We run printing lines and winders and repair them ourselves. Their rolls need a large industrial servo motor that works from our existing drive cabinets, holds the roll when the power is off, and reports its angle within one turn at switch-on. Where a line runs at full power we can blow air over the motor. On lightly loaded lines we want no fan to clean. Paper dust and wash-down spray reach it. Our fitters must be able to change the position sensor and the holding device with the motor still on its machine. Cables may arrive from the front or the rear. We need about 400 a year.

| Need | Target or limit |
|---|---|
| Continuous output, air blown | 30 kW at 3000 rpm (95.5 N m) |
| Continuous torque, still air at 40 °C | at least 40 N m |
| Peak torque; top speed | 255 N m; 4000 rpm |
| Holding, power off | at least 100 N m |
| Belt pull, middle of shaft end | 4 kN |
| Bearing life at that pull, 3000 rpm | at least 15,000 h |
| Crane set-down, along the shaft | 10 g |
| Storage | down to −20 °C |
| Protection, plugs mated | IP65 |
| Length behind flange face | at most 720 mm |
| From shaft axis | at most 160 mm sideways and down, 230 mm up |
| Mass | at most 160 kg |
| Machine face | IEC FF300: four 18.5 mm holes on 300 mm, pilot 250 j6 × 5 mm |
| Shaft end | 48 k6 × 110 mm, key 14 × 9 mm, thread M16 |
| Supply | three-phase 400 to 480 V, 55 A, 150 A peak; 24 V for holding |
| Cable plugs | M58 × 2 power, M23 × 1 feedback |
| Feedback signal | absolute in one turn, 1024 sine periods, 9 V |

# The design

## What the roll asks of the shaft

30,000 W / 314 rad/s = 95.5 N m continuous, with 255 N m at peak. The belt pulls 4 kN at 55 mm in front of the flange face. A hard set-down puts 10 g on the rotor: about 40 kg, so 3.9 kN along the shaft. Standstill needs 100 N m without power.

## Fitting 95.5 N m into 720 mm

| Option | Result |
|---|---|
| Small motor with 3:1 reducer | must turn at 12,000 rpm to give 4000; adds teeth, oil and play |
| Induction rotor | 2% slip leaves 600 W in the rotor, where the blown air doesn't reach |
| Magnet rotor, 110 mm across | core 300 × (138/110)² = 472 mm; 821 mm behind the flange, too long |
| Magnet rotor, 170 mm across | core 198 mm, but the stator grows to 271 mm; with the same frame round it, 162 mm from the axis, too wide |
| **Magnet rotor, 138 mm across, 300 mm long** | 649 mm behind the flange, 137 mm to the side |

The chosen rotor works at 95.5 / (2π × 0.069² × 0.3) = 10.6 kPa of shear in its gap, a level that suits blown air.

## A rotor for 4000 rpm

Surface magnets would need a sleeve in the 1 mm air gap. Buried ones are held by the iron: each 50 g magnet pulls outward with 0.05 × 0.057 × 419² = 500 N. Eight poles have two magnets each, in a V. With 36 slots the cogging repeats every 5°, so four 75 mm stacks are stepped by 1.25°.

Two opposite keys balance each other. Stainless plates close the ends without shorting the magnets, and give metal to drill for balance. Shrunk rings hold the plates.

Taken as a 65 mm bar between bearings 466 mm apart, the shaft bows about 0.03 mm under the belt, little against the gap.

## Gripping the core hot and cold

An aluminium frame outgrows the steel core by 0.0025 mm per kelvin on 220 mm. At 140 °C that is 0.30 mm, so a 0.1 mm press fit would be loose. The core is made 0.38 mm oversize, and the housing goes on at 150 °C. With the loosest parts, 0.03 mm remains when hot: about 1 MPa, which holds some 2 kN m against 255 N m.

The price comes in the cold. At the tightest fit and −20 °C a rigid core would put 0.526 / 220 × 69 GPa = 165 MPa into the 12 mm wall, where yield is about 160 MPa. The core's own give brings this to an estimated 150 MPa. That thin margin stays open, since a looser fit would slip when hot: the wall's stress must be worked out with the core's give, or the alloy changed to 6005A-T6, about 200 MPa.

## Air through the corners

Taking 2 kW of loss at rated output, the fins must shed it. Five extruded fins in each corner give about 0.65 m² of flank. At 75 K that needs 41 W/m²K, which is blown air; still air gives under 10. A sand-cast frame at a 20 mm pitch would hold three fins a corner and lose 37% of that area. A water jacket would need a supply at every machine.

Two sheet shrouds close the corners into ducts, open at both ends. A fan module, not in the model yet, can be screwed to four M5 threads in the rear housing, so lightly loaded lines go without one.

## Bearings for a belt on one end

The front bearing carries 4000 × 554.5 / 466 = 4.76 kN, plus 0.18 kN of rotor weight. A 6311 (74 kN) lasts (74/4.94)³ million turns, about 18,700 h at 3000 rpm. It also locates the shaft, clamped in the flange by a steel retainer. The rear 6309 floats on a wave washer, since frame and shaft grow differently. An O-ring keeps its outer ring from creeping.

At the end of the output keyway, reckoned as a plain 42.5 mm bar, belt and peak torque give 38 MPa. Tripled for notches that is 114 MPa, against some 250 MPa that 42CrMo4 bears in fatigue. The output key, less its chamfer, bears 10.6 kN / (3 × 76) = 47 MPa.

## Holding and sensing from the rear

To change a brake between the bearings, the rear bearing would have to come off, and the magnets would pull the rotor onto the stator. The brake therefore sits behind the rear bearing, its magnet body on the rear housing's web, which takes the coil's heat. The bought unit holds 120 N m and releases at 24 V. It reaches 23 mm into the main housing, which shortens the motor by as much.

The encoder rides on an aluminium stub, which keeps the brake's field away, and its spring wings sit on a carrier that also shuts in brake dust.

## Leads that allow service

Three 16 mm² leads (3.4 A/mm² at 55 A) pass a grommet in the web and loop round the encoder. The loop gives enough length to draw each lead out of the deck for crimping. Its inside radius is 58.7 mm and the encoder's wings end at 54.6 mm, so the encoder comes out past it. For the brake, the phase leads are unlatched first. Brake and thermistors have keyed plugs that don't fit each other's sockets.

## Pieces and processes at 400 a year

| Piece | Material | Process and what it asks |
|---|---|---|
| Housing | 6063-T6 | extruded; constant section, seats fine-bored in line |
| Front flange, rear housing, rear cover | A356 | sand cast; 1.2° draft, stock on cut faces |
| Shrouds (2) | 5052-H32 | laser-cut, two bends each |
| Shaft | 42CrMo4 | turned, ground; seal track hardened |
| Rotor keys (2) | C45 | sawn key steel |
| End plates (2) | stainless 304 | laser-cut, bored |
| Shrink rings (2) | C45 | turned from tube, bore ground |
| Bearing retainer | S235 | laser-cut, drilled |
| Stub shaft | 7075-T6 | turned |
| Encoder carrier | 6061-T6 | turned, drilled |
| Lead grommet | silicone | cut from sheet |

Bought: bonded lamination stacks, magnets, wire, bearings, brake, encoder, seals, connectors and screws. We wind the stator ourselves.

## Order of building

1. Wind and impregnate the stator; drop it into the hot housing.
2. Clamp the front bearing in its flange.
3. Build the rotor on its shaft, glue in the magnets, balance, then magnetise.
4. Slide on the rear bearing hot, then press on the flange with its own; guide the rotor into the stator and screw the flange down.
5. Fit rear housing, brake, carrier and encoder; crimp and latch the leads; close the cover.
6. Fit shaft seal, shrouds and eyes.

## Check against the brief

| Target | Verdict |
|---|---|
| 30 kW with blown air | to be tested; needs the fan module or plant air |
| 40 N m in still air | not shown: at 75 K the fins shed under 490 W; the loss at 40 N m, iron loss at speed included, must be worked out, then tested |
| 255 N m peak | to be tested; 150 A × 95.5/55 = 260 N m if the iron doesn't saturate, which must be worked out first |
| 4000 rpm | to be tested; the brake's own limit is also 4000 |
| Holding 100 N m | met, 120 |
| Belt pull 4 kN | shaft met, 114 of 250 MPa; front casting to be tested |
| 15,000 h | fatigue life met, 18,700 h; grease life to be worked out for the bearing's temperature |
| 10 g | to be tested for brake and encoder; each retainer screw takes 1 kN against about 9 kN of preload, and a shrink ring grips with 7 kN against 2.2 kN |
| −20 °C | open: the housing wall's stress or alloy must be settled, then tested |
| IP65 | missed as drawn: the cover's lead-in meets the edge below its seat 0.4 mm before the joint closes; with that edge chamfered, to be tested |
| Length 720 mm | met, 649 over the cover screws, 658 with the power connector turned to the rear |
| 160 mm sideways and down, 230 mm up | met, 137, 134 and 203.5 |
| 160 kg | met, the pieces add up to an estimated 139; the 127 kg set in the model must be corrected |
| Flange and shaft end | met: four 18.5 mm holes on 300 mm, pilot 250 j6 × 5 mm; 48 k6 × 110 mm, key 14 × 9 mm, M16 |
| Supply and signal | brake and encoder ordered to them; the winding is laid out for 460 V, so its output at 3000 and 4000 rpm from 400 V must be worked out; all to be tested |
| Plugs, front or rear | met, M58 × 2 and M23 × 1, each turns 180°; the rear lifting eye must come out before the feedback plug turns |
| Sensor and holding device changed in place | met, from the rear; for the brake the phase leads must also be freed at their connector |

design.py (build123d, millimetres) builds the pieces and their assembly, and ends with product, the parts list, where each made piece names the folder of its shop programs. Its other words: bodies: what moves as one, the first standing still; joins: how the copies of a body hold; joints: a tree, each at 0 in the pose drawn; after: joints that move first; holds_by: the pair that keeps a setting, or hand, or load; stops: copies that meet at the end of a range; springs: their two ends; cables: drawn only; order: each copy with the way it comes from, and how far; show: about six seconds of the product at work; stands: false if it is held, hung or bolted down; mounted: what a wall, door or bench holds; comes_out: pulls right out; in_place: wound, tied or threaded where it sits; carries: the load of its use; yearly: how many are made in a year; spec: the ratings, loads, sizes and flows of such a product; drives: what moves each axis; tolerances: datums, sizes and fits that matter, by piece. Part 1 of 3:

FILE: design.py
"""Continuous-duty servo motor: 30 kW at 3000 rpm, flange FF300, holding brake, absolute encoder.

Each piece is built about the motor's axis, Z, which points to the rear; Y is up.
A station (.._S) is a distance behind the flange's mounting face.
"""

import functools
import math

from build123d import *


# Metric threads: pitch, clearance hole, and head diameter and key of the ISO 4762 cap screw
PITCH = {3: 0.5, 4: 0.7, 5: 0.8, 6: 1, 8: 1.25, 16: 2}
CLEAR = {3: 3.4, 4: 4.5, 5: 5.5, 6: 6.6, 8: 9}
TAP_DRILL = {3: 2.5, 4: 3.3, 5: 4.2, 6: 5, 8: 6.8, 16: 14}
CAP_HEAD = {3: (5.5, 2.5), 4: (7, 3), 5: (8.5, 4), 6: (10, 5), 8: (13, 6)}
TAP_RUNOUT = 3  # pitches of drilled hole under a blind thread
LEAD = 0.8  # lead-in chamfer of seats and spigots
DRAFT, CAST_BLEND = 1.2, 3  # degrees on cast faces, and the radius of their inside corners

# Frame: four sides, each with two rails that take the end screws
HALF = 130
RAIL_IN, RAIL_OUT = 43, 70
TIE_ACROSS, TIE_OUT = 57, 120
TIE_M, TIE_THREAD = 8, 22
SPIGOT_D, SPIGOT_L, SPIGOT_PLAY = 224, 12, 0.08  # the shrunk core draws the counterbores in by part of this play
SPIGOT_CORD, GLAND_D, GLAND_W, GLAND_AT = 3, 219.3, 4, 4  # O-ring and its groove
DOWEL_D, DOWEL_L, DOWEL_PLAY = 8, 20, 0.2  # ISO 2338

# Front flange: IEC 60072 FF300
FLANGE_T, FLANGE_CORNER = 23, 34
BOLT_CIRCLE, BOLT_HOLE, BOLT_SPOT, BOLT_SPOT_DEEP = 300, 18.5, 26, 1.5
PILOT_D, PILOT_IN, PILOT_H = 250, 224, 5
FACE_RECESS = 3  # inside the pilot, so that a hub on the shaft's shoulder runs free
NOTCH_W, NOTCH_FLOOR = 19, 111.5
PAD_HALF, RECESS_FLOOR, RECESS_CORNER, LUG_S = 36, 111, 5.5, 72
FRONT_R = 116
FRONT_ROOM_R, FRONT_FLOOR, FRONT_HUB_R, FRONT_RIB, FRONT_RIB_S = 104, 16, 82, 10, 40
SEAL_OD, SEAL_W, SEAL_S = 80, 8, 4  # lip seal DIN 3760
SEAL_BACK_D, CLIP_ROOM_D, CLIP_ROOM_S = 74, 104, 15  # the bearing's press tube and its opened circlip pass behind the seal
RETAINER_OD, RETAINER_ID, RETAINER_T, RETAINER_GAP = 168, 104, 10, 0.5
RETAINER_CIRCLE, RETAINER_M, RETAINER_THREAD = 150, 6, 12  # blind, so that no hole passes the shaft seal

# Housing
HOUSING_S, HOUSING_L = 92, 459
CROWN_R, CROWN_BLEND, RAIL_CORNER = 129.5, 4, 1.2
RAW_BORE = 215  # the extruded bore leaves 2.5 a side to bore out, and stays as the stator's shoulder
FIN_PITCH, FIN_COUNT, FIN_ROOT, FIN_TIP, FIN_FOOT, FIN_REACH, FIN_BLEND = 12.5, 5, 5, 3.4, 122, 122, 1.5

# Shrouds
SHROUD_S, SHROUD_L, SHROUD_HALF, SHROUD_EDGE, SHROUD_T, SHROUD_BEND = 102, 454, 134, 70.5, 3, 4
SHROUD_M, SHROUD_HOLE, SHROUD_THREAD, SHROUD_SCREW_PITCH = 5, 6, 10, 180

# Rear housing
REAR_S = HOUSING_S + HOUSING_L
REAR_L, REAR_FLANGE_T, FLANGE_EDGE, REAR_R = 89, 13, 1.2, 113
LOBE_R, LOBE_ROOT, LOBE_TIP = 122.5, (100, 50), (119, 31)
RIB_OUT, RIB_ACROSS, RIB_CORNER, FLUTE_BLEND = 103, 73, 8, 5
DECK_LEFT, DECK_RIGHT, WAY_DEEP = -75, 68, 45
HEAD_POCKET_D, HEAD_POCKET_DEEP, ACCESS_SEAT = 14.5, 6, 48
REAR_ROOM_R, CUP_D, WEB_FRONT, WEB_BACK, REAR_HUB_R = 104.5, 218, -37, -21, 63
WEB_BORE, WINDOW_R, WINDOW_W, WINDOW_FROM, WINDOW_TO = 56, 94.5, 13, 133, 177
GROMMET_W, GROMMET_T, GROMMET_Z = 14.4, 5, -31
EARTH_R, EARTH_BOSS_R, EARTH_Z, EARTH_M, EARTH_THREAD, EARTH_SPOT_R = 96, 8, 57, 6, 12, 103
FAN_M, FAN_Z, FAN_THREAD = 5, (35, 70), 8  # fixings for the fan module
DECK_SCREW, DECK_SCREW_M = (-68.5, 624), 5

# Rear cover
COVER_S = REAR_S + REAR_L
COVER_T, COVER_TOP, COVER_TOP_HALF, COVER_SHOULDER, COVER_EDGE = 5, 114, 66, 89, 1.5
TROUGH_EDGE_R, TROUGH_R, TROUGH_Z, DOME_R, DOME_Z, COVER_WALL = 105, 96, -5, 62, 4, 5
COVER_M, COVER_THREAD, COVER_CIRCLE, COVER_ANGLES = 4, 9, 234, (60.5, 5, -55.5)
COVER_SPIGOT_D, COVER_SPIGOT_L, COVER_SPIGOT_PLAY, COVER_LEAD, COVER_ROOM_R = 212, 3, 0.3, 7, 90
COVER_CORD, COVER_GROOVE_R, COVER_GROOVE_W, COVER_GROOVE_DEEP = 2, 108.5, 2.8, 1.5

# Lifting eyes: across, station, and turn of the ring
EYE_M, EYE_OUT, EYE_IN, EYE_H, EYE_COLLAR, EYE_SHANK, EYE_THREAD = 8, 37, 24, 49, 15, 15, 17
FRONT_EYE, REAR_EYE = (21, 39, 0), (-69, 565, 52)

# Connectors: across and station of each swivel; heights are above the deck
POWER_SEAL, SIGNAL_SEAL = (66, 2), (21, 1.5)  # bore and cord of their O-rings
SEAL_GROOVE_W, SEAL_GROOVE_DEEP = 1.4, 0.75  # as shares of the cord
POWER_AT, POWER_BASE, POWER_BASE_H, POWER_WAY = (23.5, 595.5), 89, 13, 60
POWER_SCREWS, POWER_M = ((39.5, 12.5, 8), (36.5, -34.5, 4)), 5  # across, forward, height of the seat
POWER_AXIS_H, POWER_BARREL, POWER_TOP, POWER_BACK, POWER_NOSE = 45, 62, 73.5, 44, 44
POWER_FACETS = ((11.5, 0), (22, 5), (29, 14), (31, 24))  # of the hood: across, and down from its top
POWER_SEAMS, POWER_LID, POWER_PLUG, SEAM = (34, -25), (-27.5, 30), (-30, 15), 0.6  # on its top: forward, and diameter of the round ones
POWER_THREAD, POWER_THREAD_L, POWER_NECK = 58, 18, 64  # M58 x 2
POWER_CONTACTS = {"U": (-13.5, -12.5, 9), "V": (0, -12.5, 9), "W": (13.5, -12.5, 9), "PE": (13, 14, 9), "B+": (-15, 9.5, 4), "B-": (-9.5, 17.5, 4)}
SIGNAL_AT, SIGNAL_BASE, SIGNAL_BASE_H, SIGNAL_WAY = (-37.5, 578), 28, 3, 18
SIGNAL_SCREWS, SIGNAL_M = 22, 3
SIGNAL_AXIS_H, SIGNAL_BARREL, SIGNAL_TOP, SIGNAL_NOSE = 26, 26, 38, 22
SIGNAL_THREAD, SIGNAL_THREAD_L, SIGNAL_NECK = 23, 17, 22  # M23 x 1
POWER_SHANK, SIGNAL_SHANK, SHANK_TIGHT = (50, 8), (19, 4), 0.04  # each sleeve is pressed into its elbow: diameter and length
SWIVEL_COLLAR_D, SWIVEL_COLLAR_H = 66, 2  # keeps the power elbow in its base
CONTACT_DROP = 7  # crimp barrels under a base; the contacts latch in, and a tool frees them

# Stator: 36 slots
CORE_S, CORE_L, STATOR_OD, STATOR_BORE = 140, 300, 220, 140
STATOR_TIGHT = 0.38  # the housing goes on at 150 C, and still grips the core when the thermistors trip in still air
LAMINATION, STACKING = 0.5, 0.97  # sheet of both cores, and the share of iron in a bonded stack
CLOCK_NOTCH_D, CLOCK_ANGLE = 5, 45  # in the rim, over a tooth: the shrinking jig clocks the core by it
SLOTS, TOOTH, SLOT_MOUTH, SLOT_LIP_R, SLOT_TOP_R, SLOT_BOTTOM_R, SLOT_CORNER = 36, 6.4, 3.2, 71, 72, 97, 3
LINER_T, WEDGE_T, WEDGE_LAP, SLOT_PLAY, CUFF = 0.3, 0.38, 4, 0.05, 5  # lap and cuffs are the creepage from wire to iron
END_TURN_L, END_TURN_IN, END_TURN_OUT, END_TURN_CLEAR = 45, 76.5, 100, 8
BEAD_D, BEAD_L, BEAD_R, BEAD_ANGLES = 3.5, 20, 87.5, (120, 90, 60)  # a thermistor in a coil of each phase: 120 electrical degrees apart

# Leads
PHASE_ANGLES, PHASE_D, EARTH_D, BRAKE_LEAD_D, SENSOR_ANGLE, SENSOR_D, ENCODER_CABLE_D = (155, 165, 175), 7.5, 7, 2.2, 135, 1.5, 4.4
LOOP_RADII = (62.5, 71, 79.5)  # the phase leads' spare length lies round the encoder
LEAD_BEND = 3.1  # radius of a bend, in diameters
TIE_ANGLE, STRAP_W, STRAP_T = 300, 4.8, 1.3
BRAKE_PLUG, SENSOR_PLUG = (98, 5), (SENSOR_ANGLE, 2.5)  # place on the carrier, and pitch: neither plug fits the other's socket
PLUG_DEEP, PLUG_SOCKET_H, PLUG_H, PLUG_TIGHT = 7, 9, 15, 0.04
PLUG_LUG, LUG_T = 12, 2  # degrees from a socket to the screw in its lug
PLUG_LEVELS, RETURN_R = (3, 12), 99  # heights of the leads at socket and plug, and their way back along the wall

# Rotor: eight poles, each two magnets in a V
AIR_GAP, POLES, STACKS, SKEW_STEP = 1, 8, 4, 1.25
MAGNET_W, MAGNET_T, MAGNET_PLAY, V_ANGLE, V_FOOT = 20, 4.5, 0.2, 124, (3.5, 51.4)
VENT_D, VENT_R = 14, 45
SEAT_D, SEAT_TIGHT, RING_TIGHT = 65, 0.04, 0.07  # a bare stack slides on at 155 C, a ring at 200 C
KEY_TURNS, KEY_PLAY = (0, 180), 0.3  # two opposite keys, which balance each other
PLATE_OD, PLATE_BORE, PLATE_T = 136, 65.1, 6
RING_OD, RING_L = 85, 14

# Bearings: bore, outside, width; and the stations of their front faces
FRONT_BEARING, FRONT_BEARING_S = (55, 120, 29), 19  # 6311
REAR_BEARING, REAR_BEARING_S = (45, 100, 25), 487  # 6309
BEARING_TIGHT = 0.02  # m6 seats
FLOAT_PLAY = 0.03  # the rear outer ring slides in its seat
CREEP_CORD, CREEP_GROOVE_D = 3, 105.2  # an O-ring in that seat keeps it from creeping round
WAVE_OD, WAVE_ID, WAVE_T, WAVE_H, WAVES = 99, 87, 0.9, 3.5, 4
FRONT_CLIP, REAR_CLIP = (52, 2, 2.15), (37.5, 1.75, 1.85)  # DIN 471: groove, thickness, groove's width

# Brake: its magnet body lies on the web, which takes the coil's heat
BRAKE_S, BRAKE_OD, BRAKE_L, BRAKE_BORE, BRAKE_PLAY = 528, 170, 66, 64, 0.1
BRAKE_PLATE, BRAKE_DISC, BRAKE_ARMATURE, BRAKE_GAP, BRAKE_DISC_OD = 10, 10, 9, 0.3, 134
BRAKE_CIRCLE, BRAKE_M, BRAKE_SLEEVE, PLATE_THREAD = 150, 8, 13, 8
DUST_RING_T, DUST_RING_LAP = 1.5, 5
HUB_BORE, HUB_L, HUB_OD, HUB_ROOT, HUB_TEETH, HUB_PAST = 40, 30, 60, 54, 24, 2
COIL_IN, COIL_OUT, COIL_L, COIL_LEADS_Z, COIL_LEADS_D = 100, 130, 28, 18, 8
SPRING_D, SPRING_WIRE, SPRING_L, SPRING_R, SPRINGS = 11, 2.2, 24, 41, 6

# Shaft: its end is IEC 60072 48 k6 x 110 with a centre thread to DIN 332
END_D, END_L, END_M, END_THREAD = 48, 110, 16, 36
END_TIGHT = 0.01  # the middle of k6
FRONT_ABUT_D, COLLAR_D, COLLAR_S, REAR_ABUT_D, TAIL_S = 66, 72, 62, 55, 592
SHAFT_CHAMFER, SHAFT_FILLET, END_CENTRE, TAIL_CENTRE = 0.5, 0.8, 19, 16
SEAL_LEAD, SEAL_LEAD_ANGLE = 1.5, 25  # leads the seal's lip from its fitting sleeve up onto the track
RELIEF_DEEP, RELIEF_W, RELIEF_RAMP = 0.3, 2.5, 1 / math.tan(math.radians(15))
# Keys DIN 6885: width, height, length, depth in the shaft, station of the middle
OUTPUT_KEY, ROTOR_KEY, BRAKE_KEY = (14, 9, 90, 5.5, -55), (10, 8, 310, 5, 290), (12, 8, 28, 5, 571)
KEY_TIGHT, KEY_END_PLAY = 0.04, 0.3  # the keyways in the shaft are cut to the middle of P9
HUB_KEYWAY = 3.3  # depth in the packets and the brake hub

# Encoder, its stub shaft and its carrier
STUB_PLUG_D, STUB_PLUG_L, STUB_TIGHT, STUB_SOCKET_L, STUB_D, STUB_CHAMFER = 14, 16, 0.04, 18, 20, 0.5
STUB_NOSE_D, STUB_NOSE_L, STUB_PLAY, STUB_M, STUB_THREAD = 10, 16, 0.02, 4, 10
SHIM_OD, SHIM_T = 16, 1  # DIN 988; picked from 0.2 to 1.8 to the measured gap, so that the wings lie slack when cold
CARRIER_OD, CARRIER_T, CARRIER_SPIGOT_L, CARRIER_CIRCLE, CARRIER_M = 112, 10, 4, 98, 5
CARRIER_DISH_D, CARRIER_DISH = 84, 2  # room for the wings to flex: the warm frame outgrows the shaft by 0.4
DUST_GAP, TAIL_ROOM = 0.5, 2  # the carrier shuts the brake's bore with a stepped gap round the shaft's tail and the stub
ENCODER_D, ENCODER_L, ENCODER_BOARD_Z, ENCODER_HUB_D, ENCODER_HUB_Z, ENCODER_HUB_L = 50, 29, 19, 16, 1, 21
WING_W, WING_T, WING_TIP, WING_M, WING_SWING = 16, 0.3, 5, 3, 8  # the slots' degrees set the commutation angle

# Worked out
AXIS_HEIGHT = SHROUD_HALF
SIDE_RAIL = SHROUD_HALF - SHROUD_T
ROTOR_OD = STATOR_BORE - 2 * AIR_GAP
STACK_L = CORE_L / STACKS
FRONT_RING_S = CORE_S - PLATE_T - RING_L
REAR_PLATE_S = CORE_S + CORE_L
END_TURN_S = REAR_PLATE_S + END_TURN_L
LINER_R, LINER_INSET = SLOT_TOP_R + SLOT_PLAY, LINER_T + 2 * SLOT_PLAY
RING_BORE = SEAT_D + SEAT_TIGHT - RING_TIGHT
SEAT_END_S = REAR_PLATE_S + PLATE_T + RING_L + 2
FRONT_BEARING_END = FRONT_BEARING_S + FRONT_BEARING[2]
REAR_BEARING_END = REAR_BEARING_S + REAR_BEARING[2]
FLOAT_SEAT_D = REAR_BEARING[1] + FLOAT_PLAY
CREEP_S = REAR_BEARING_S + REAR_BEARING[2] / 2
PLATE_Z = BRAKE_L - BRAKE_PLATE
DISC_Z = PLATE_Z - BRAKE_DISC
ARMATURE_Z = DISC_Z - BRAKE_ARMATURE
MAGNET_FACE = ARMATURE_Z - BRAKE_GAP
HUB_Z = PLATE_Z + HUB_PAST - HUB_L
HUB_S = BRAKE_S + HUB_Z
CARRIER_S = BRAKE_S + BRAKE_L
CARRIER_SPIGOT_D = BRAKE_BORE - 0.05
ENCODER_S = CARRIER_S + CARRIER_T
CARRIER_BORE, CARRIER_STEP_D, CARRIER_STEP_Z = STUB_D + 2 * DUST_GAP, HUB_BORE + 2 * DUST_GAP, TAIL_S + TAIL_ROOM - CARRIER_S
SHIM_S = ENCODER_S + ENCODER_HUB_Z - SHIM_T
STUB_SHOULDER = SHIM_S - TAIL_S
LOOP_S = POWER_AT[1] - POWER_CONTACTS["U"][1]
REAR_HUB_Z = REAR_BEARING_S - 1 - REAR_S
WAVE_SEAT_Z = REAR_BEARING_END + WAVE_H - REAR_S
SLOPE = math.tan(math.radians(DRAFT))


def polar(radius, angle):
    return radius * math.cos(math.radians(angle)), radius * math.sin(math.radians(angle))


def round_about(diameter, count, first=0):
    return [polar(diameter / 2, first + 360 * k / count) for k in range(count)]


SIGNS = [(1, 1), (-1, 1), (-1, -1), (1, -1)]
SIDE_TIES = [(i * TIE_OUT, j * TIE_ACROSS) for i, j in SIGNS]
TIES = [(i * TIE_ACROSS, j * TIE_OUT) for i, j in SIGNS] + SIDE_TIES
DOWEL_AT, ACCESS_AT, REAR_TIES = TIES[0], TIES[1], TIES[2:]
BOLTS = round_about(BOLT_CIRCLE, 4, 45)
RETAINER_HOLES = round_about(RETAINER_CIRCLE, 4, 45)
BRAKE_HOLES = round_about(BRAKE_CIRCLE, 3, 30)
CARRIER_HOLES = round_about(CARRIER_CIRCLE, 3, 30)
WING_HOLES = round_about(CARRIER_CIRCLE, 2)
LUG_HOLES = [polar(CARRIER_CIRCLE / 2, angle) for angle in (BRAKE_PLUG[0] - PLUG_LUG, SENSOR_PLUG[0] - PLUG_LUG, TIE_ANGLE)]
SPRING_SEATS = round_about(2 * SPRING_R, SPRINGS)
COVER_HOLES = [polar(COVER_CIRCLE / 2, 90 + side * (90 - a)) for a in COVER_ANGLES for side in (-1, 1)]
SHROUD_HOLES = [(y, SHROUD_L / 2 + k * SHROUD_SCREW_PITCH) for y in (-TIE_ACROSS, TIE_ACROSS) for k in (-1, 0, 1)]
POWER_HOLES = [(side * x, y, seat) for x, y, seat in POWER_SCREWS for side in (-1, 1)]
SIGNAL_HOLES = [(i * SIGNAL_SCREWS / 2, j * SIGNAL_SCREWS / 2) for i, j in SIGNS]
STACK_TURNS = [360 * k / POLES + SKEW_STEP * (k - (STACKS - 1) / 2) for k in range(STACKS)]
DECK_WAYS = [(POWER_AT, POWER_WAY, POWER_SEAL), (SIGNAL_AT, SIGNAL_WAY, SIGNAL_SEAL)]
# Tapped holes in the deck: size, depth of thread, and their places (across, station)
DECK_THREADS = [
    (POWER_M, 13, [(POWER_AT[0] + x, POWER_AT[1] - y) for x, y, _ in POWER_HOLES]),
    (DECK_SCREW_M, 10, [DECK_SCREW]),
    (SIGNAL_M, 6, [(SIGNAL_AT[0] + x, SIGNAL_AT[1] - y) for x, y in SIGNAL_HOLES]),
    (EYE_M, EYE_THREAD, [REAR_EYE[:2]]),
]
UP = (Align.CENTER, Align.CENTER, Align.MIN)
DOWN = (Align.CENTER, Align.CENTER, Align.MAX)


def half_section(*corners):
    """The face to revolve about Z, from (diameter, z) corners."""
    return Face(Wire.make_polygon([(d / 2, 0, z) for d, z in corners]))


def round_bar(diameter, start, end, places=((0, 0),), mode=Mode.ADD):
    with Locations(*[(x, y, min(start, end)) for x, y in places]):
        Cylinder(diameter / 2, abs(end - start), align=UP, mode=mode)


def bore(diameter, start, end, places=((0, 0),)):
    round_bar(diameter, start, end, places, Mode.SUBTRACT)


def drilled_depth(size, thread):
    return thread + TAP_RUNOUT * PITCH[size]


def tapped(size, thread, mouths):
    """Blind threads under the given planes, whose normals point out of the metal."""
    with Locations(*mouths):
        Cylinder(size / 2, thread, align=DOWN, mode=Mode.SUBTRACT)
        Cylinder(TAP_DRILL[size] / 2, drilled_depth(size, thread), align=DOWN, mode=Mode.SUBTRACT)


def facing(normal, points):
    return [Plane(origin=p, z_dir=normal) for p in points]


def is_corner(sketch, vertex):
    """Whether two edges meet at an angle there."""
    ways = [e.tangent_at(end) for e in sketch.edges() for end in (0, 1) if (e @ end - Vector(vertex)).length < 1e-5]
    return abs(ways[0].dot(ways[1])) < 0.99


def foot_edges(part, z):
    """The edges at which a body rises from the flat at that height."""
    return part.faces().filter_by(Plane.XY).filter_by_position(Axis.Z, z - 0.01, z + 0.01).sort_by(SortBy.AREA)[-1].inner_wires()[0].edges()


def seal_groove(seal):
    """Middle radius, width and depth of the groove for an O-ring in a face."""
    inside, cord = seal
    return (inside + cord) / 2, SEAL_GROOVE_W * cord, SEAL_GROOVE_DEEP * cord


def spigot_corners(face, way):
    """A spigot with its O-ring groove and lead-in, from the joint face on along way."""
    d = SPIGOT_D - SPIGOT_PLAY
    steps = [(d, 0), (d, GLAND_AT), (GLAND_D, GLAND_AT), (GLAND_D, GLAND_AT + GLAND_W), (d, GLAND_AT + GLAND_W), (d, SPIGOT_L - LEAD), (d - 2 * LEAD, SPIGOT_L)]
    return [(dia, face + way * z) for dia, z in steps]


# ---------------------------------------------------------------- frame


def section_corners(section):
    """Each corner of a square section, with its distances across and out on its own side."""
    return [(v, *sorted((abs(v.X), abs(v.Y)))) for v in section.vertices()]


def housing_section():
    with BuildSketch() as section:
        for turn in (0, 90):  # the crown under the shrouds is that of the top, so that the housing stays round on the shrunk core
            Rectangle(2 * TIE_ACROSS, 2 * HALF, rotation=turn)
        Circle(CROWN_R, mode=Mode.INTERSECT)
        with GridLocations(RAIL_IN + RAIL_OUT, 0, 2, 1):
            RectangleRounded(RAIL_OUT - RAIL_IN, 2 * HALF, RAIL_CORNER)
        with GridLocations(0, RAIL_IN + RAIL_OUT, 1, 2):
            RectangleRounded(2 * SIDE_RAIL, RAIL_OUT - RAIL_IN, RAIL_CORNER)
        for turn in (45, -45):
            Rectangle(2 * FIN_FOOT, FIN_PITCH * FIN_COUNT, rotation=turn)
        for k in range(FIN_COUNT):  # tapered fins along the diagonals
            side = FIN_PITCH * (k - (FIN_COUNT - 1) / 2)
            tip = FIN_REACH * math.sqrt(2) - abs(side)
            with PolarLocations(0, 4, 45):
                Polygon((FIN_FOOT - 1, side - FIN_ROOT / 2), (tip, side - FIN_TIP / 2), (tip, side + FIN_TIP / 2), (FIN_FOOT - 1, side + FIN_ROOT / 2), align=None)
        fillet([v for v, across, out in section_corners(section) if math.isclose(across, RAIL_IN) and out < HALF - 5], CROWN_BLEND)
        fillet([v for v, across, out in section_corners(section) if across > RAIL_OUT + 1 and out > FIN_REACH - 2], RAIL_CORNER)
        fillet([v for v, across, out in section_corners(section) if across > RAIL_OUT - 0.1 and out < FIN_REACH - 2], FIN_BLEND)
        Circle(RAW_BORE / 2, mode=Mode.SUBTRACT)
    return section.sketch


def make_housing():
    """Extruded profile; the stator is shrunk in from the rear, up to the shoulder of its bored seat."""
    with BuildPart() as housing:
        extrude(housing_section(), amount=HOUSING_L)
        floor = HOUSING_L - SPIGOT_L - 1
        revolve(half_section((0, CORE_S - HOUSING_S), (STATOR_OD, CORE_S - HOUSING_S), (STATOR_OD, floor - LEAD), (STATOR_OD + 2 * LEAD, floor), (0, floor)), Axis.Z, mode=Mode.SUBTRACT)
        for face, way in ((0, 1), (HOUSING_L, -1)):
            deep = face + way * (SPIGOT_L + 1)
            revolve(half_section((0, face), (SPIGOT_D + 2 * LEAD, face), (SPIGOT_D, face + way * LEAD), (SPIGOT_D, deep), (0, deep)), Axis.Z, mode=Mode.SUBTRACT)
        tapped(TIE_M, TIE_THREAD, facing((0, 0, -1), [(x, y, 0) for x, y in TIES]))
        tapped(TIE_M, TIE_THREAD, facing((0, 0, 1), [(x, y, HOUSING_L) for x, y in TIES[1:]]))
        bore(DOWEL_D, HOUSING_L - DOWEL_L / 2, HOUSING_L, [DOWEL_AT])
        for side in (-1, 1):
            tapped(SHROUD_M, SHROUD_THREAD, facing((side, 0, 0), [(side * SIDE_RAIL, y, z + SHROUD_S - HOUSING_S) for y, z in SHROUD_HOLES]))
    return housing.part


def make_shroud():
    """A channel over one side, which closes the fins of two corners into air ducts."""
    with BuildPart() as shroud:
        with BuildSketch():
            RectangleRounded(2 * SHROUD_HALF, 2 * SHROUD_HALF, SHROUD_BEND + SHROUD_T)
            RectangleRounded(2 * SIDE_RAIL, 2 * SIDE_RAIL, SHROUD_BEND, mode=Mode.SUBTRACT)
            split(bisect_by=Plane.YZ.offset(SHROUD_EDGE))
        extrude(amount=SHROUD_L)
        with Locations(*facing((1, 0, 0), [(SHROUD_HALF, y, z) for y, z in SHROUD_HOLES])):
            Cylinder(SHROUD_HOLE / 2, SHROUD_T, align=DOWN, mode=Mode.SUBTRACT)
    return shroud.part


def front_body_section():
    """The round body with a rail along each side, before the flange's outline trims it."""
    with BuildSketch() as section:
        Circle(FRONT_R)
        for turn in (0, 90):
            Rectangle(2 * RAIL_OUT - 1, 2 * HALF + 20, rotation=turn)
        fillet([v for v in section.vertices() if abs(math.hypot(v.X, v.Y) - FRONT_R) < 0.01], CAST_BLEND + 3)
    return section.sketch


def front_casting(stock=0):
    """The front flange as it is poured; stock lies on the faces that are cut afterwards."""
    end = HOUSING_S + SPIGOT_L + stock
    with BuildPart() as casting:
        extrude(Pos(0, 0, HOUSING_S + stock) * front_body_section(), amount=FLANGE_T - HOUSING_S - stock, taper=-DRAFT)
        round_bar(4 * HALF, -stock, FLANGE_T)
        fillet(foot_edges(casting, FLANGE_T), CAST_BLEND)
        with BuildSketch(Plane.XY.offset(HOUSING_S + stock)):
            RectangleRounded(2 * (HALF + stock), 2 * (HALF + stock), FLANGE_CORNER + stock)
        extrude(amount=-HOUSING_S - 2 * stock, taper=-DRAFT if stock else 0, mode=Mode.INTERSECT)
        lean = 0.2 * stock
        revolve(half_section((0, HOUSING_S), (SPIGOT_D + 2 * stock + lean, HOUSING_S), (SPIGOT_D + 2 * stock - lean, end), (0, end)), Axis.Z)
        revolve(half_section((PILOT_IN - 2 * stock - lean, 0), (PILOT_D + 2 * stock + lean, 0), (PILOT_D + 2 * stock - lean, -PILOT_H - stock), (PILOT_IN - 2 * stock + lean, -PILOT_H - stock)), Axis.Z)
        hub_top = FRONT_BEARING_END - RETAINER_GAP + stock
        room = half_section((0, hub_top), (2 * FRONT_HUB_R, hub_top), (2 * FRONT_HUB_R + 2, FRONT_FLOOR), (2 * FRONT_ROOM_R - 5, FRONT_FLOOR), (2 * FRONT_ROOM_R, end), (0, end))
        revolve(room.fillet_2d(4, [v for v in room.vertices() if v.Z < FRONT_FLOOR + 0.1]), Axis.Z, mode=Mode.SUBTRACT)
        for turn in (0, 90):
            with BuildSketch(Plane.XY.offset(FRONT_RIB_S)):
                Rectangle(2 * FRONT_ROOM_R + 4, FRONT_RIB, rotation=turn)
            extrude(amount=FRONT_FLOOR - FRONT_RIB_S - 1, taper=-2)
    return casting.part


def make_front_flange():
    seat = FRONT_BEARING[1]
    hub_top = FRONT_BEARING_END - RETAINER_GAP
    with BuildPart() as flange:
        add(front_casting())
        # spigot for the housing, and the pilot's lead-in
        revolve(half_section(*spigot_corners(HOUSING_S, 1), (SPIGOT_D + 4, HOUSING_S + SPIGOT_L), (SPIGOT_D + 4, HOUSING_S)), Axis.Z, mode=Mode.SUBTRACT)
        revolve(half_section((PILOT_D - 2 * LEAD, -PILOT_H), (PILOT_D, -PILOT_H), (PILOT_D, LEAD - PILOT_H)), Axis.Z, mode=Mode.SUBTRACT)
        bore(PILOT_IN, 0, FACE_RECESS)
        # seats of the lip seal and the locating bearing
        revolve(half_section((0, FACE_RECESS), (SEAL_OD + 2 * LEAD, FACE_RECESS), (SEAL_OD, FACE_RECESS + LEAD), (SEAL_OD, SEAL_S + SEAL_W), (SEAL_BACK_D, SEAL_S + SEAL_W), (SEAL_BACK_D, CLIP_ROOM_S), (CLIP_ROOM_D, CLIP_ROOM_S),
                             (CLIP_ROOM_D, FRONT_BEARING_S), (seat, FRONT_BEARING_S), (seat, hub_top - LEAD), (seat + 2 * LEAD, hub_top), (0, hub_top)), Axis.Z, mode=Mode.SUBTRACT)
        tapped(RETAINER_M, RETAINER_THREAD, facing((0, 0, 1), [(x, y, hub_top) for x, y in RETAINER_HOLES]))
        bore(BOLT_HOLE, 0, FLANGE_T, BOLTS)
        bore(BOLT_SPOT, FLANGE_T - BOLT_SPOT_DEEP, FLANGE_T, BOLTS)
        # beside each pad a recess for a screw's head, and a notch for the key that turns it
        with BuildSketch(*[Plane((*polar(RECESS_FLOOR, a), (FLANGE_T + LUG_S) / 2), x_dir=(0, 0, 1), z_dir=(*polar(1, a), 0)) for a in range(0, 360, 90)]):
            with GridLocations(0, 2 * PAD_HALF + RAIL_OUT, 1, 2):
                RectangleRounded(LUG_S - FLANGE_T, RAIL_OUT, RECESS_CORNER)
        extrude(amount=HALF - RECESS_FLOOR, mode=Mode.SUBTRACT)
        with BuildSketch(Plane.XY.offset(-PILOT_H)):
            with PolarLocations(NOTCH_FLOOR + NOTCH_W, 4):
                with GridLocations(0, 2 * TIE_ACROSS, 1, 2):
                    SlotOverall(2 * NOTCH_W, NOTCH_W)
        extrude(amount=PILOT_H + FLANGE_T, mode=Mode.SUBTRACT)
        bore(CLEAR[TIE_M], LUG_S, HOUSING_S, TIES)
        tapped(EYE_M, EYE_THREAD, facing((0, 1, 0), [(FRONT_EYE[0], HALF, FRONT_EYE[1])]))
    return flange.part


def fluted_outline(*top):
    """The fluted round of the rear housing and its cover, with the corners of what stands on top."""
    with BuildSketch() as outline:
        with PolarLocations(0, 3, 180, 270):
            Polygon((LOBE_ROOT[0], -LOBE_ROOT[1]), (LOBE_TIP[0], -LOBE_TIP[1]), (HALF, 0), LOBE_TIP, LOBE_ROOT, align=None)
        Circle(LOBE_R, mode=Mode.INTERSECT)
        Circle(REAR_R)
        RectangleRounded(2 * RIB_OUT, 2 * RIB_ACROSS, RIB_CORNER)
        RectangleRounded(2 * RIB_ACROSS, RIB_OUT, RIB_CORNER, align=(Align.CENTER, Align.MAX))
        Polygon(*top, align=None)
        fillet([v for v in outline.vertices() if is_corner(outline.sketch, v) and v.Y < HALF - 1], FLUTE_BLEND)
    return outline.sketch


def rear_casting(stock=0):
    """The rear housing as it is poured; stock lies on the faces that are cut afterwards."""
    end, front = REAR_L + stock, REAR_HUB_Z - stock
    with BuildPart() as casting:
        body = extrude(Pos(0, 0, end) * fluted_outline((DECK_RIGHT, 0), (DECK_RIGHT, HALF + stock), (DECK_LEFT, HALF + stock), (DECK_LEFT, 0)), amount=-end - stock, taper=-DRAFT)
        round_bar(4 * HALF, REAR_FLANGE_T - 1, REAR_FLANGE_T)
        fillet(foot_edges(casting, REAR_FLANGE_T), CAST_BLEND)
        round_bar(2 * CROWN_R - 3.5, -stock, end, mode=Mode.INTERSECT)
        add(body)
        with BuildSketch(Plane.XY.offset(REAR_FLANGE_T)) as flange:
            for turn in (0, 90):
                with Locations(Rot(0, 0, turn)):
                    with GridLocations(0, RAIL_IN + RAIL_OUT, 1, 2):
                        RectangleRounded(2 * HALF - 1, RAIL_OUT - RAIL_IN - 1, CAST_BLEND)
            Circle(CROWN_R - 0.5)
            fillet([v for v in flange.vertices() if is_corner(flange.sketch_local, v)], CAST_BLEND)
        lugs = extrude(amount=-REAR_FLANGE_T - stock, taper=-DRAFT, mode=Mode.PRIVATE)
        add(lugs.fillet(FLANGE_EDGE, lugs.edges().group_by(Axis.Z)[-1]))
        if not stock:
            split(bisect_by=Plane.XZ.offset(-HALF))
        cup = SPIGOT_D + 2 * stock if stock else CUP_D
        outside = half_section((0, 0), (cup, 0), (cup - 0.8 * stock, WEB_FRONT), (2 * REAR_HUB_R + 2, WEB_FRONT), (2 * REAR_HUB_R, front), (0, front))
        revolve(outside.fillet_2d(5, [v for v in outside.vertices() if abs(v.X - REAR_HUB_R - 1) < 0.01]), Axis.Z)
        room = half_section((0, WEB_BACK), (2 * (REAR_ROOM_R - (REAR_L - WEB_BACK) * SLOPE), WEB_BACK), (2 * REAR_ROOM_R, end), (0, end))
        revolve(room.fillet_2d(3, [v for v in room.vertices() if v.X > 1 and v.Z < 0]), Axis.Z, mode=Mode.SUBTRACT)
        with BuildSketch(Plane.XY.offset(EARTH_Z + 2)):  # rib for the earth screw
            with Locations((EARTH_R + EARTH_BOSS_R, 0)):
                RectangleRounded(4 * EARTH_BOSS_R, 2 * EARTH_BOSS_R, EARTH_BOSS_R - 3)
            Circle(REAR_ROOM_R + 1, mode=Mode.INTERSECT)
        extrude(amount=WEB_BACK - EARTH_Z - 3, taper=-DRAFT)
    return casting.part


def make_rear_housing():
    seat = FLOAT_SEAT_D
    with BuildPart() as housing:
        add(rear_casting())
        revolve(half_section((CUP_D - 2, 0), *spigot_corners(0, -1), (CUP_D - 2, -SPIGOT_L)), Axis.Z)
        # seats of the floating bearing, the brake and the cover
        brake_z = BRAKE_S - REAR_S
        revolve(half_section((0, REAR_HUB_Z), (seat + 2 * LEAD, REAR_HUB_Z), (seat, REAR_HUB_Z + LEAD), (seat, WAVE_SEAT_Z), (WEB_BORE, WAVE_SEAT_Z), (WEB_BORE, brake_z),
                             (BRAKE_OD + BRAKE_PLAY, brake_z), (BRAKE_OD + BRAKE_PLAY, WEB_BACK), (0, WEB_BACK)), Axis.Z, mode=Mode.SUBTRACT)
        bore(CREEP_GROOVE_D, CREEP_S - REAR_S - GLAND_W / 2, CREEP_S - REAR_S + GLAND_W / 2)
        bore(COVER_SPIGOT_D, REAR_L - COVER_SPIGOT_L - 1, REAR_L)
        bore(BRAKE_M, WEB_FRONT - 1, brake_z, BRAKE_HOLES)
        with BuildSketch(Plane.XY.offset(WEB_FRONT)):  # window for the leads
            with BuildLine():
                way = CenterArc((0, 0), WINDOW_R, WINDOW_FROM, WINDOW_TO - WINDOW_FROM)
            SlotArc(way, WINDOW_W)
        extrude(amount=WEB_BACK - WEB_FRONT + 3, mode=Mode.SUBTRACT)
        bore(2 * EARTH_SPOT_R, EARTH_Z, EARTH_Z + 3)
        tapped(EARTH_M, EARTH_THREAD, facing((0, 0, 1), [(EARTH_R, 0, EARTH_Z)]))
        # screws into the housing: six in the lugs, one down a hole in the deck; a dowel under the power connector
        bore(CLEAR[TIE_M], 0, REAR_FLANGE_T, REAR_TIES)
        bore(HEAD_POCKET_D, REAR_FLANGE_T - HEAD_POCKET_DEEP, REAR_FLANGE_T, REAR_TIES)
        bore(CLEAR[TIE_M], 0, ACCESS_SEAT, [ACCESS_AT])
        bore(HEAD_POCKET_D, ACCESS_SEAT, REAR_L, [ACCESS_AT])
        bore(DOWEL_D + DOWEL_PLAY, 0, DOWEL_L / 2 + 2, [DOWEL_AT])
        tapped(COVER_M, COVER_THREAD, facing((0, 0, 1), [(x, y, REAR_L) for x, y in COVER_HOLES]))
        # the deck
        for (x, s), way, seal in DECK_WAYS:
            middle, width, deep = seal_groove(seal)
            with BuildSketch(*facing((0, 1, 0), [(x, HALF, s - REAR_S)])):
                Circle(middle + width / 2)
                Circle(middle - width / 2, mode=Mode.SUBTRACT)
            extrude(amount=-deep, mode=Mode.SUBTRACT)
            with Locations(*facing((0, 1, 0), [(x, HALF, s - REAR_S)])):
                Cylinder(way / 2, WAY_DEEP, align=DOWN, mode=Mode.SUBTRACT)
        for size, thread, places in DECK_THREADS:
            tapped(size, thread, facing((0, 1, 0), [(x, HALF, s - REAR_S) for x, s in places]))
        for side in (-1, 1):
            tapped(FAN_M, FAN_THREAD, facing((side, 0, 0), [(side * fan_mouth(z), 0, z) for z in FAN_Z]))
    return housing.part


def fan_mouth(z):
    return LOBE_R + (REAR_L - z) * SLOPE + 0.1


def cover_outline():
    return fluted_outline((COVER_SHOULDER, RIB_ACROSS - 2), (COVER_TOP_HALF, COVER_TOP), (-COVER_TOP_HALF, COVER_TOP), (-COVER_SHOULDER, RIB_ACROSS - 2))


def cover_casting(stock=0, under=0):
    """The rear cover as it is poured: a fluted rim, a trough and a low dome; under is the stock on the joint face."""
    spigot = (COVER_SPIGOT_D - COVER_SPIGOT_PLAY) / 2
    back = -COVER_SPIGOT_L - COVER_LEAD
    with BuildPart() as casting:
        extrude(Pos(0, 0, COVER_T + stock) * cover_outline(), amount=-stock - COVER_T - under, taper=-DRAFT)
        with BuildSketch(Plane.XZ):
            with BuildLine():
                Polyline((0, DOME_Z - COVER_WALL), (0, COVER_T), (spigot + stock, COVER_T), (spigot + stock, -COVER_SPIGOT_L), (spigot - COVER_LEAD + stock, back), (COVER_ROOM_R, back))
                RadiusArc((COVER_ROOM_R, back), (DOME_R - 2, DOME_Z - COVER_WALL), -DOME_R)
                Line((DOME_R - 2, DOME_Z - COVER_WALL), (0, DOME_Z - COVER_WALL))
            make_face()
        revolve(axis=Axis.Z)
        with BuildSketch(Plane.XZ):
            with BuildLine():
                Polyline((DOME_R - 2, DOME_Z - COVER_WALL), (0, DOME_Z - COVER_WALL), (0, back), (COVER_ROOM_R, back))
                RadiusArc((COVER_ROOM_R, back), (DOME_R - 2, DOME_Z - COVER_WALL), -DOME_R)
            make_face()
        revolve(axis=Axis.Z, mode=Mode.SUBTRACT)
        with BuildSketch(Plane.XZ) as hollow:
            with BuildLine():
                Polyline((DOME_R, DOME_Z), (0, DOME_Z), (0, COVER_T + 3), (TROUGH_EDGE_R + 0.5, COVER_T + 3), (TROUGH_EDGE_R, COVER_T), (TROUGH_R - 1, TROUGH_Z - 2))
                RadiusArc((TROUGH_R - 1, TROUGH_Z - 2), (DOME_R, DOME_Z), -DOME_R)
            make_face()
            fillet(hollow.vertices().sort_by(Axis.Y)[0], 5)
        revolve(axis=Axis.Z, mode=Mode.SUBTRACT)
    return casting.part


def make_rear_cover():
    with BuildPart() as cover:
        add(cover_casting())
        fillet(cover.faces().filter_by(Plane.XY).sort_by(Axis.Z)[-1].outer_wire().edges(), COVER_EDGE)
        with BuildSketch():
            Circle(COVER_GROOVE_R + COVER_GROOVE_W / 2)
            Circle(COVER_GROOVE_R - COVER_GROOVE_W / 2, mode=Mode.SUBTRACT)
        extrude(amount=COVER_GROOVE_DEEP, mode=Mode.SUBTRACT)
        bore(CLEAR[COVER_M], 0, COVER_T, COVER_HOLES)
    return cover.part


def make_lead_grommet():
    """Squeezed into the web's window: it grips the leads and keeps them off its edges."""
    with BuildPart() as grommet:
        with BuildSketch():
            with BuildLine():
                way = CenterArc((0, 0), WINDOW_R, WINDOW_FROM, WINDOW_TO - WINDOW_FROM)
            SlotArc(way, GROMMET_W)
        extrude(amount=GROMMET_T)
        bore(PHASE_D, 0, GROMMET_T, [polar(WINDOW_R, angle) for angle in PHASE_ANGLES])
        bore(SENSOR_PLUG[1] + SENSOR_D, 0, GROMMET_T, [polar(WINDOW_R, SENSOR_ANGLE)])
    return grommet.part


def make_bearing_retainer():
    with BuildPart() as retainer:
        round_bar(RETAINER_OD, 0, RETAINER_T)
        bore(RETAINER_ID, 0, RETAINER_T)
        bore(CLEAR[RETAINER_M], 0, RETAINER_T, RETAINER_HOLES)
    return retainer.part


def carrier_hollow():
    """The (diameter, z) corners of the carrier's inside, from the encoder's side."""
    floor = CARRIER_T - CARRIER_DISH
    return [(CARRIER_DISH_D, CARRIER_T), (CARRIER_DISH_D - 2 * CARRIER_DISH, floor), (CARRIER_BORE, floor), (CARRIER_BORE, CARRIER_STEP_Z), (CARRIER_STEP_D, CARRIER_STEP_Z), (CARRIER_STEP_D, -CARRIER_SPIGOT_L)]


def make_encoder_carrier():
    """The lid of the brake, on its cool friction plate; the encoder's wings rest on its rim alone."""
    spigot = CARRIER_SPIGOT_D
    with BuildPart() as carrier:
        revolve(half_section((spigot - 2 * LEAD, -CARRIER_SPIGOT_L), (spigot, LEAD - CARRIER_SPIGOT_L), (spigot, 0), (CARRIER_OD, 0),
                             (CARRIER_OD, CARRIER_T - LEAD), (CARRIER_OD - 2 * LEAD, CARRIER_T), *carrier_hollow()), Axis.Z)
        bore(CLEAR[CARRIER_M], 0, CARRIER_T, CARRIER_HOLES)
        bore(WING_M, 0, CARRIER_T, WING_HOLES + LUG_HOLES)
    return carrier.part


# ---------------------------------------------------------------- stator


def slot_half(radius):
    """Half the width of a slot between parallel teeth."""
    angle = math.pi / SLOTS
    return radius * math.tan(angle) - TOOTH / 2 / math.cos(angle)


def slot_body(inset, start):
    """A slot's room along X from the radius start outward, less inset."""
    end = SLOT_BOTTOM_R - inset
    with BuildSketch() as room:
        Polygon((start, inset - slot_half(start)), (end, inset - slot_half(end)), (end, slot_half(end) - inset), (start, slot_half(start) - inset), align=None)
        fillet(room.vertices().group_by(Axis.X)[-1], SLOT_CORNER - inset)
    return room.sketch


def stator_lamination():
    with BuildSketch() as section:
        Circle((STATOR_OD + STATOR_TIGHT) / 2)
        Circle(STATOR_BORE / 2, mode=Mode.SUBTRACT)
        mouth = [(STATOR_BORE / 2 - 1, SLOT_MOUTH / 2), (SLOT_LIP_R, SLOT_MOUTH / 2), (SLOT_TOP_R, slot_half(SLOT_TOP_R))]
        body = slot_body(0, SLOT_TOP_R)
        with PolarLocations(0, SLOTS):
            add(body, mode=Mode.SUBTRACT)
            Polygon(*[(x, -y) for x, y in mouth], *mouth[::-1], align=None, mode=Mode.SUBTRACT)
        with PolarLocations(STATOR_OD / 2, 1, CLOCK_ANGLE):
            Circle(CLOCK_NOTCH_D / 2, mode=Mode.SUBTRACT)
    return section.sketch


def make_stator_packet():
    # Its 600 punched and insulated sheets are drawn as one body
    with BuildPart() as packet:
        extrude(stator_lamination(), amount=CORE_L)
    return packet.part


def make_slot_liner():
    """A U that lines the slot up to its lips."""
    outer, inner = slot_body(SLOT_PLAY, LINER_R), slot_body(SLOT_PLAY + LINER_T, SLOT_TOP_R)
    with BuildPart() as liner:
        with BuildSketch(Plane.XY.offset(-CUFF)):
            add(outer)
            add(inner, mode=Mode.SUBTRACT)
        extrude(amount=CORE_L + 2 * CUFF)
    return liner.part


def make_slot_wedge():
    """A U the other way round: it shuts the slot behind the lips, and its legs lap the liner's."""
    outer, inner = slot_body(LINER_INSET, LINER_R), slot_body(LINER_INSET + WEDGE_T, LINER_R + WEDGE_T)
    with BuildPart() as wedge:
        with BuildSketch(Plane.XY.offset(-CUFF)):
            add(outer)
            add(inner, mode=Mode.SUBTRACT)
            split(bisect_by=Plane.YZ.offset(LINER_R + WEDGE_LAP), keep=Keep.BOTTOM)
        extrude(amount=CORE_L + 2 * CUFF)
    return wedge.part


def make_winding():
    """The three phases as one impregnated body: 36 slot bundles and two end turns."""
    # The laced coil heads are drawn as plain rings
    in_wedge = WEDGE_T + SLOT_PLAY
    bundle = slot_body(LINER_INSET, LINER_R + WEDGE_LAP + SLOT_PLAY) + slot_body(LINER_INSET + in_wedge, LINER_R + in_wedge)
    with BuildPart() as winding:
        with BuildSketch(Plane.XY.offset(-END_TURN_CLEAR - 8)):
            with PolarLocations(0, SLOTS):
                add(bundle)
        extrude(amount=CORE_L + 2 * END_TURN_CLEAR + 16)
        for face, way in ((0, -1), (CORE_L, 1)):
            with BuildSketch(Plane.XZ):
                with Locations(((END_TURN_IN + END_TURN_OUT) / 2, face + way * (END_TURN_CLEAR + END_TURN_L) / 2)):
                    RectangleRounded(END_TURN_OUT - END_TURN_IN, END_TURN_L - END_TURN_CLEAR, 5)
            revolve(axis=Axis.Z)
        bore(BEAD_D + 2 * SLOT_PLAY, CORE_L + END_TURN_L - BEAD_L, CORE_L + END_TURN_L, [polar(BEAD_R, angle) for angle in BEAD_ANGLES])
    return winding.part


def make_thermistor():
    """A bead in its sleeve, laced in between the wires before they are impregnated."""
    with BuildPart() as bead:
        Cylinder(BEAD_D / 2, BEAD_L, align=DOWN)
        chamfer(bead.edges().sort_by(Axis.Z)[0], LEAD)
    return bead.part


# ---------------------------------------------------------------- rotor


def magnet_places():
    """Middle and slant of the sixteen magnets of a stack."""
    slant = (180 - V_ANGLE) / 2
    along, out = polar(MAGNET_W / 2, slant)
    return [Rot(0, 0, 360 * k / POLES) * Location((side * (V_FOOT[0] + along), V_FOOT[1] + out, 0), side * slant) for k in range(POLES) for side in (-1, 1)]


def rotor_keyways():
    with BuildSketch() as keyways:
        RectangleRounded(ROTOR_KEY[0] + KEY_PLAY, SEAT_D + 2 * HUB_KEYWAY, 0.4)
    return keyways.sketch


def rotor_lamination():
    keyways = rotor_keyways()
    with BuildSketch() as section:
        Circle(ROTOR_OD / 2)
        Circle(SEAT_D / 2, mode=Mode.SUBTRACT)
        with Locations(*magnet_places()):  # pockets, whose round ends are flux barriers
            SlotCenterToCenter(MAGNET_W, MAGNET_T + 2 * MAGNET_PLAY, mode=Mode.SUBTRACT)
        with PolarLocations(VENT_R, POLES, 180 / POLES):
            Circle(VENT_D / 2, mode=Mode.SUBTRACT)
        with Locations(*[Rot(0, 0, -turn) for turn in STACK_TURNS]):  # each stack takes another pair of keyways, which steps its poles
            add(keyways, mode=Mode.SUBTRACT)
    return section.sketch


def make_rotor_packet():
    # Its 150 punched and insulated sheets are drawn as one body
    with BuildPart() as packet:
        extrude(rotor_lamination(), amount=STACK_L)
    return packet.part


def make_magnet():
    with BuildPart() as magnet:
        with Locations((0, MAGNET_PLAY - SLOT_PLAY, STACK_L / 2)):  # glued against the pocket's outer wall
            Box(MAGNET_W, MAGNET_T, STACK_L - 0.4)
    return magnet.part


def end_plate_section(stock=0):
    """Keyed, so that it keeps its angle once the rotor is balanced: a hole 10 x 4.5 near its rim takes out 170 g mm, and a quarter of the rim 1200."""
    keyways = rotor_keyways()
    with BuildSketch() as section:
        Circle(PLATE_OD / 2)
        Circle(PLATE_BORE / 2 - stock, mode=Mode.SUBTRACT)
        add(keyways, mode=Mode.SUBTRACT)
    return section.sketch


def make_end_plate():
    with BuildPart() as plate:
        extrude(end_plate_section(), amount=PLATE_T)
    return plate.part


def make_shrink_ring():
    with BuildPart() as ring:
        round_bar(RING_OD, 0, RING_L)
        bore(RING_BORE, 0, RING_L)
        chamfer(ring.edges().filter_by(GeomType.CIRCLE), LEAD)
    return ring.part

def make_rotor_key():
    """Key steel DIN 6880."""
    with BuildPart() as key:
        Box(*ROTOR_KEY[:3])
    return key.part


# Steps of the shaft from its tip: diameter, last station, and whether it is ground
SHAFT_STEPS = [(END_D + END_TIGHT, 0, True), (FRONT_BEARING[0] + BEARING_TIGHT, FRONT_BEARING_END, True), (FRONT_ABUT_D, COLLAR_S, False), (COLLAR_D, FRONT_RING_S, False), (SEAT_D + SEAT_TIGHT, SEAT_END_S, True),
               (REAR_ABUT_D, REAR_BEARING_S, False), (REAR_BEARING[0] + BEARING_TIGHT, HUB_S, True), (HUB_BORE, TAIL_S, True)]
# Circlip grooves: diameter, first station, width
SHAFT_GROOVES = [(FRONT_CLIP[0], FRONT_BEARING_S - FRONT_CLIP[2], FRONT_CLIP[2]), (REAR_CLIP[0], HUB_S + HUB_L, REAR_CLIP[2])]
# Keyways: the key, the diameter that it lies in, the keyway's length, and its turn from the top
SHAFT_KEYWAYS = [(OUTPUT_KEY, END_D, OUTPUT_KEY[2] + KEY_END_PLAY, 0), *[(ROTOR_KEY, SEAT_D, ROTOR_KEY[2] + ROTOR_KEY[0], turn) for turn in KEY_TURNS], (BRAKE_KEY, HUB_BORE, BRAKE_KEY[2] + KEY_END_PLAY, 0)]


def shaft_flanks(stock=0, reliefs=True):
    """The (diameter, station) corners from each end up to the collar; ground steps have stock, and a relief DIN 509 E at their shoulder."""
    starts = [-END_L] + [end for _, end, _ in SHAFT_STEPS]
    front = [(d, start, end, ground) for (d, end, ground), start in zip(SHAFT_STEPS, starts) if end <= FRONT_RING_S]
    rear = [(d, end, start, ground) for (d, end, ground), start in zip(SHAFT_STEPS, starts) if end >= FRONT_RING_S][::-1]
    flanks = []
    for steps, way in ((front, 1), (rear, -1)):
        corners = []
        for diameter, near, far, ground in steps:
            d = diameter + 2 * stock * ground
            rise, angle = (SEAL_LEAD, SEAL_LEAD_ANGLE) if near == 0 else (SHAFT_CHAMFER, 45)
            corners += [(diameter - 2 * rise, near), (d, near + way * (rise + stock * ground) / math.tan(math.radians(angle)))]
            if ground and reliefs:
                floor = diameter - 2 * RELIEF_DEEP
                corners += [(d, far - way * (RELIEF_W + stock * RELIEF_RAMP)), (floor, far - way * (RELIEF_W - RELIEF_DEEP * RELIEF_RAMP)), (floor, far)]
            elif diameter < COLLAR_D:
                corners.append((d, far))
        flanks.append(corners)
    return flanks


def make_shaft():
    front, rear = shaft_flanks()
    outline = half_section((0, -END_L), *front, *rear[::-1], (0, TAIL_S))
    shoulders = [a for flank in (front, rear) for a, b in zip(flank, flank[1:]) if a[1] == b[1]]
    with BuildPart() as shaft:
        revolve(outline.fillet_2d(SHAFT_FILLET, [v for v in outline.vertices() if any(math.dist((2 * v.X, v.Z), corner) < 0.01 for corner in shoulders)]), Axis.Z)
        for diameter, first, width in SHAFT_GROOVES:
            revolve(half_section((diameter, first), (COLLAR_D, first), (COLLAR_D, first + width), (diameter, first + width)), Axis.Z, mode=Mode.SUBTRACT)
        for (width, _, _, deep, middle), diameter, length, turn in SHAFT_KEYWAYS:
            with BuildSketch(Plane((*polar(diameter / 2 - deep, 90 + turn), middle), x_dir=(0, 0, 1), z_dir=(*polar(1, 90 + turn), 0))):
                SlotOverall(length, width - KEY_TIGHT)
            extrude(amount=deep + 1, mode=Mode.SUBTRACT)
        tapped(END_M, END_THREAD, facing((0, 0, -1), [(0, 0, -END_L)]))
        bore(STUB_PLUG_D, TAIL_S - STUB_SOCKET_L, TAIL_S)
        for diameter, face, way in ((END_CENTRE, -END_L, 1), (TAIL_CENTRE, TAIL_S, -1)):  # centres
            revolve(half_section((0, face), (diameter, face), (0, face + way * diameter / 2)), Axis.Z, mode=Mode.SUBTRACT)
    return shaft.part


def make_stub_shaft():
    """Aluminium, so that the brake's field doesn't reach the encoder."""
    plug, nose, tip = STUB_PLUG_D + STUB_TIGHT, STUB_NOSE_D - STUB_PLAY, STUB_SHOULDER + STUB_NOSE_L
    with BuildPart() as stub:
        revolve(half_section((0, -STUB_PLUG_L), (plug - 2 * STUB_CHAMFER, -STUB_PLUG_L), (plug, STUB_CHAMFER - STUB_PLUG_L), (plug, 0), (STUB_D, 0), (STUB_D, STUB_SHOULDER),
                             (nose, STUB_SHOULDER), (nose, tip - STUB_CHAMFER), (nose - 2 * STUB_CHAMFER, tip), (0, tip)), Axis.Z)
        tapped(STUB_M, STUB_THREAD, facing((0, 0, 1), [(0, 0, tip)]))
    return stub.part


# ---------------------------------------------------------------- bearings, seals and small standard parts


def raceway(size):
    """Pitch diameter and ball diameter."""
    return (size[0] + size[1]) / 2, 0.31 * (size[1] - size[0])


def make_inner_ring(size):
    # Its eight balls are drawn on it, without their cage
    inside, _, width = size
    pitch, ball = raceway(size)
    land = pitch - 0.6 * ball
    with BuildPart() as ring:
        revolve(half_section((inside + 3, 0), (land, 0), (land, width), (inside + 3, width), (inside, width - 1.5), (inside, 1.5)), Axis.Z)
        with Locations((0, 0, width / 2)), PolarLocations(pitch / 2, 8, 22.5):
            Sphere(ball / 2)
    return ring.part


def make_outer_ring(size):
    """With its raceway and both shields, which lie below the ring's faces."""
    _, outside, width = size
    pitch, ball = raceway(size)
    land, lip = pitch + 0.7 * ball, pitch - 0.6 * ball + 0.2
    side = [(outside, 1.5), (outside - 3, 0), (land, 0), (land, 1), (lip, 1), (lip, 2.5), (land, 2.5)]
    with BuildPart() as ring:
        revolve(half_section(*side, *[(d, width - z) for d, z in side[::-1]]), Axis.Z)
        with Locations((0, 0, width / 2)):
            Torus(pitch / 2, ball / 2 + 0.03, mode=Mode.SUBTRACT)
    return ring.part


def make_wave_washer():
    rise = (WAVE_H - WAVE_T) / 2
    rims = [Edge.make_spline([(*polar(d / 2, a), rise + rise * math.cos(math.radians(WAVES * a))) for a in range(0, 360, 10)], periodic=True) for d in (WAVE_ID, WAVE_OD)]
    with BuildPart() as washer:
        extrude(Face.make_surface_from_curves(*rims), amount=WAVE_T, dir=(0, 0, 1))
    return washer.part


def make_shaft_seal():
    """Its spring and lip face the bearing."""
    shaft = FRONT_BEARING[0]
    with BuildPart() as seal:
        revolve(half_section((SEAL_OD - 1, 0), (SEAL_OD, 0.8), (SEAL_OD, SEAL_W - 0.8), (SEAL_OD - 1, SEAL_W), (SEAL_OD - 4, SEAL_W), (SEAL_OD - 4.5, 2.2), (shaft + 5, 2.2), (shaft + 4.5, 4), (shaft + 6.5, 5.2),
                             (shaft + 5, 7.5), (shaft + 3.5, 7.5), (shaft, 5.8), (shaft + 3, 2), (shaft, 0.8), (shaft, 0.3), (shaft + 3.5, 0)), Axis.Z)
    return seal.part


def make_o_ring(middle_radius, cord):
    with BuildPart() as ring:
        Torus(middle_radius, cord / 2)
    return ring.part


def make_circlip(size):
    groove, thickness, _ = size
    inner, band, lug = groove / 2, groove / 9, groove / 6.5
    with BuildPart() as clip:
        with BuildSketch():
            with Locations((0, 0.2 * band)):
                Circle(inner + 0.8 * band)
            Rectangle(16, inner + lug, align=(Align.CENTER, Align.MAX))
            Circle(inner + lug, mode=Mode.INTERSECT)
            Circle(inner, mode=Mode.SUBTRACT)
            Rectangle(5.6, groove, align=(Align.CENTER, Align.MAX), mode=Mode.SUBTRACT)
            with Locations(*[(x, -inner - lug / 2 + 0.6) for x in (-5.4, 5.4)]):
                Circle(1.25, mode=Mode.SUBTRACT)
        extrude(amount=thickness)
    return clip.part


def make_key(size):
    width, height, length, _, _ = size
    with BuildPart() as key:
        with BuildSketch(Plane((0, -height / 2, 0), x_dir=(0, 0, 1), z_dir=(0, 1, 0))):
            SlotOverall(length, width)
        extrude(amount=height)
        chamfer(key.faces().sort_by(Axis.Y)[0].edges() + key.faces().sort_by(Axis.Y)[-1].edges(), 0.5)
    return key.part


def shank(size, length):
    revolve(half_section((0, 0), (size, 0), (size, 0.5 - length), (size - 1, -length), (0, -length)), Axis.Z)


def hexagon(key, start, end, mode=Mode.ADD):
    extrude(Face(Wire.make_polygon([(*polar(key / math.sqrt(3), a), start) for a in range(0, 360, 60)])), amount=end - start, dir=(0, 0, 1), mode=mode)


@functools.cache
def make_cap_screw(size, length):
    head, key = CAP_HEAD[size]
    with BuildPart() as screw:
        shank(size, length)
        revolve(half_section((0, 0), (head, 0), (head, 0.9 * size), (0.9 * head, size), (0, size)), Axis.Z)
        hexagon(key, 0.45 * size, size, Mode.SUBTRACT)
    return screw.part


@functools.cache
def make_button_screw(size, length):
    head, high = 1.9 * size, 0.55 * size
    with BuildPart() as screw:
        shank(size, length)
        with BuildSketch(Plane.XZ):
            with BuildLine():
                Polyline((size / 2, high), (0, high), (0, 0), (head / 2, 0), (head / 2, 0.4))
                RadiusArc((head / 2, 0.4), (size / 2, high), -size)
            make_face()
        revolve(axis=Axis.Z)
        hexagon(0.6 * size, 0.8, high, Mode.SUBTRACT)
    return screw.part
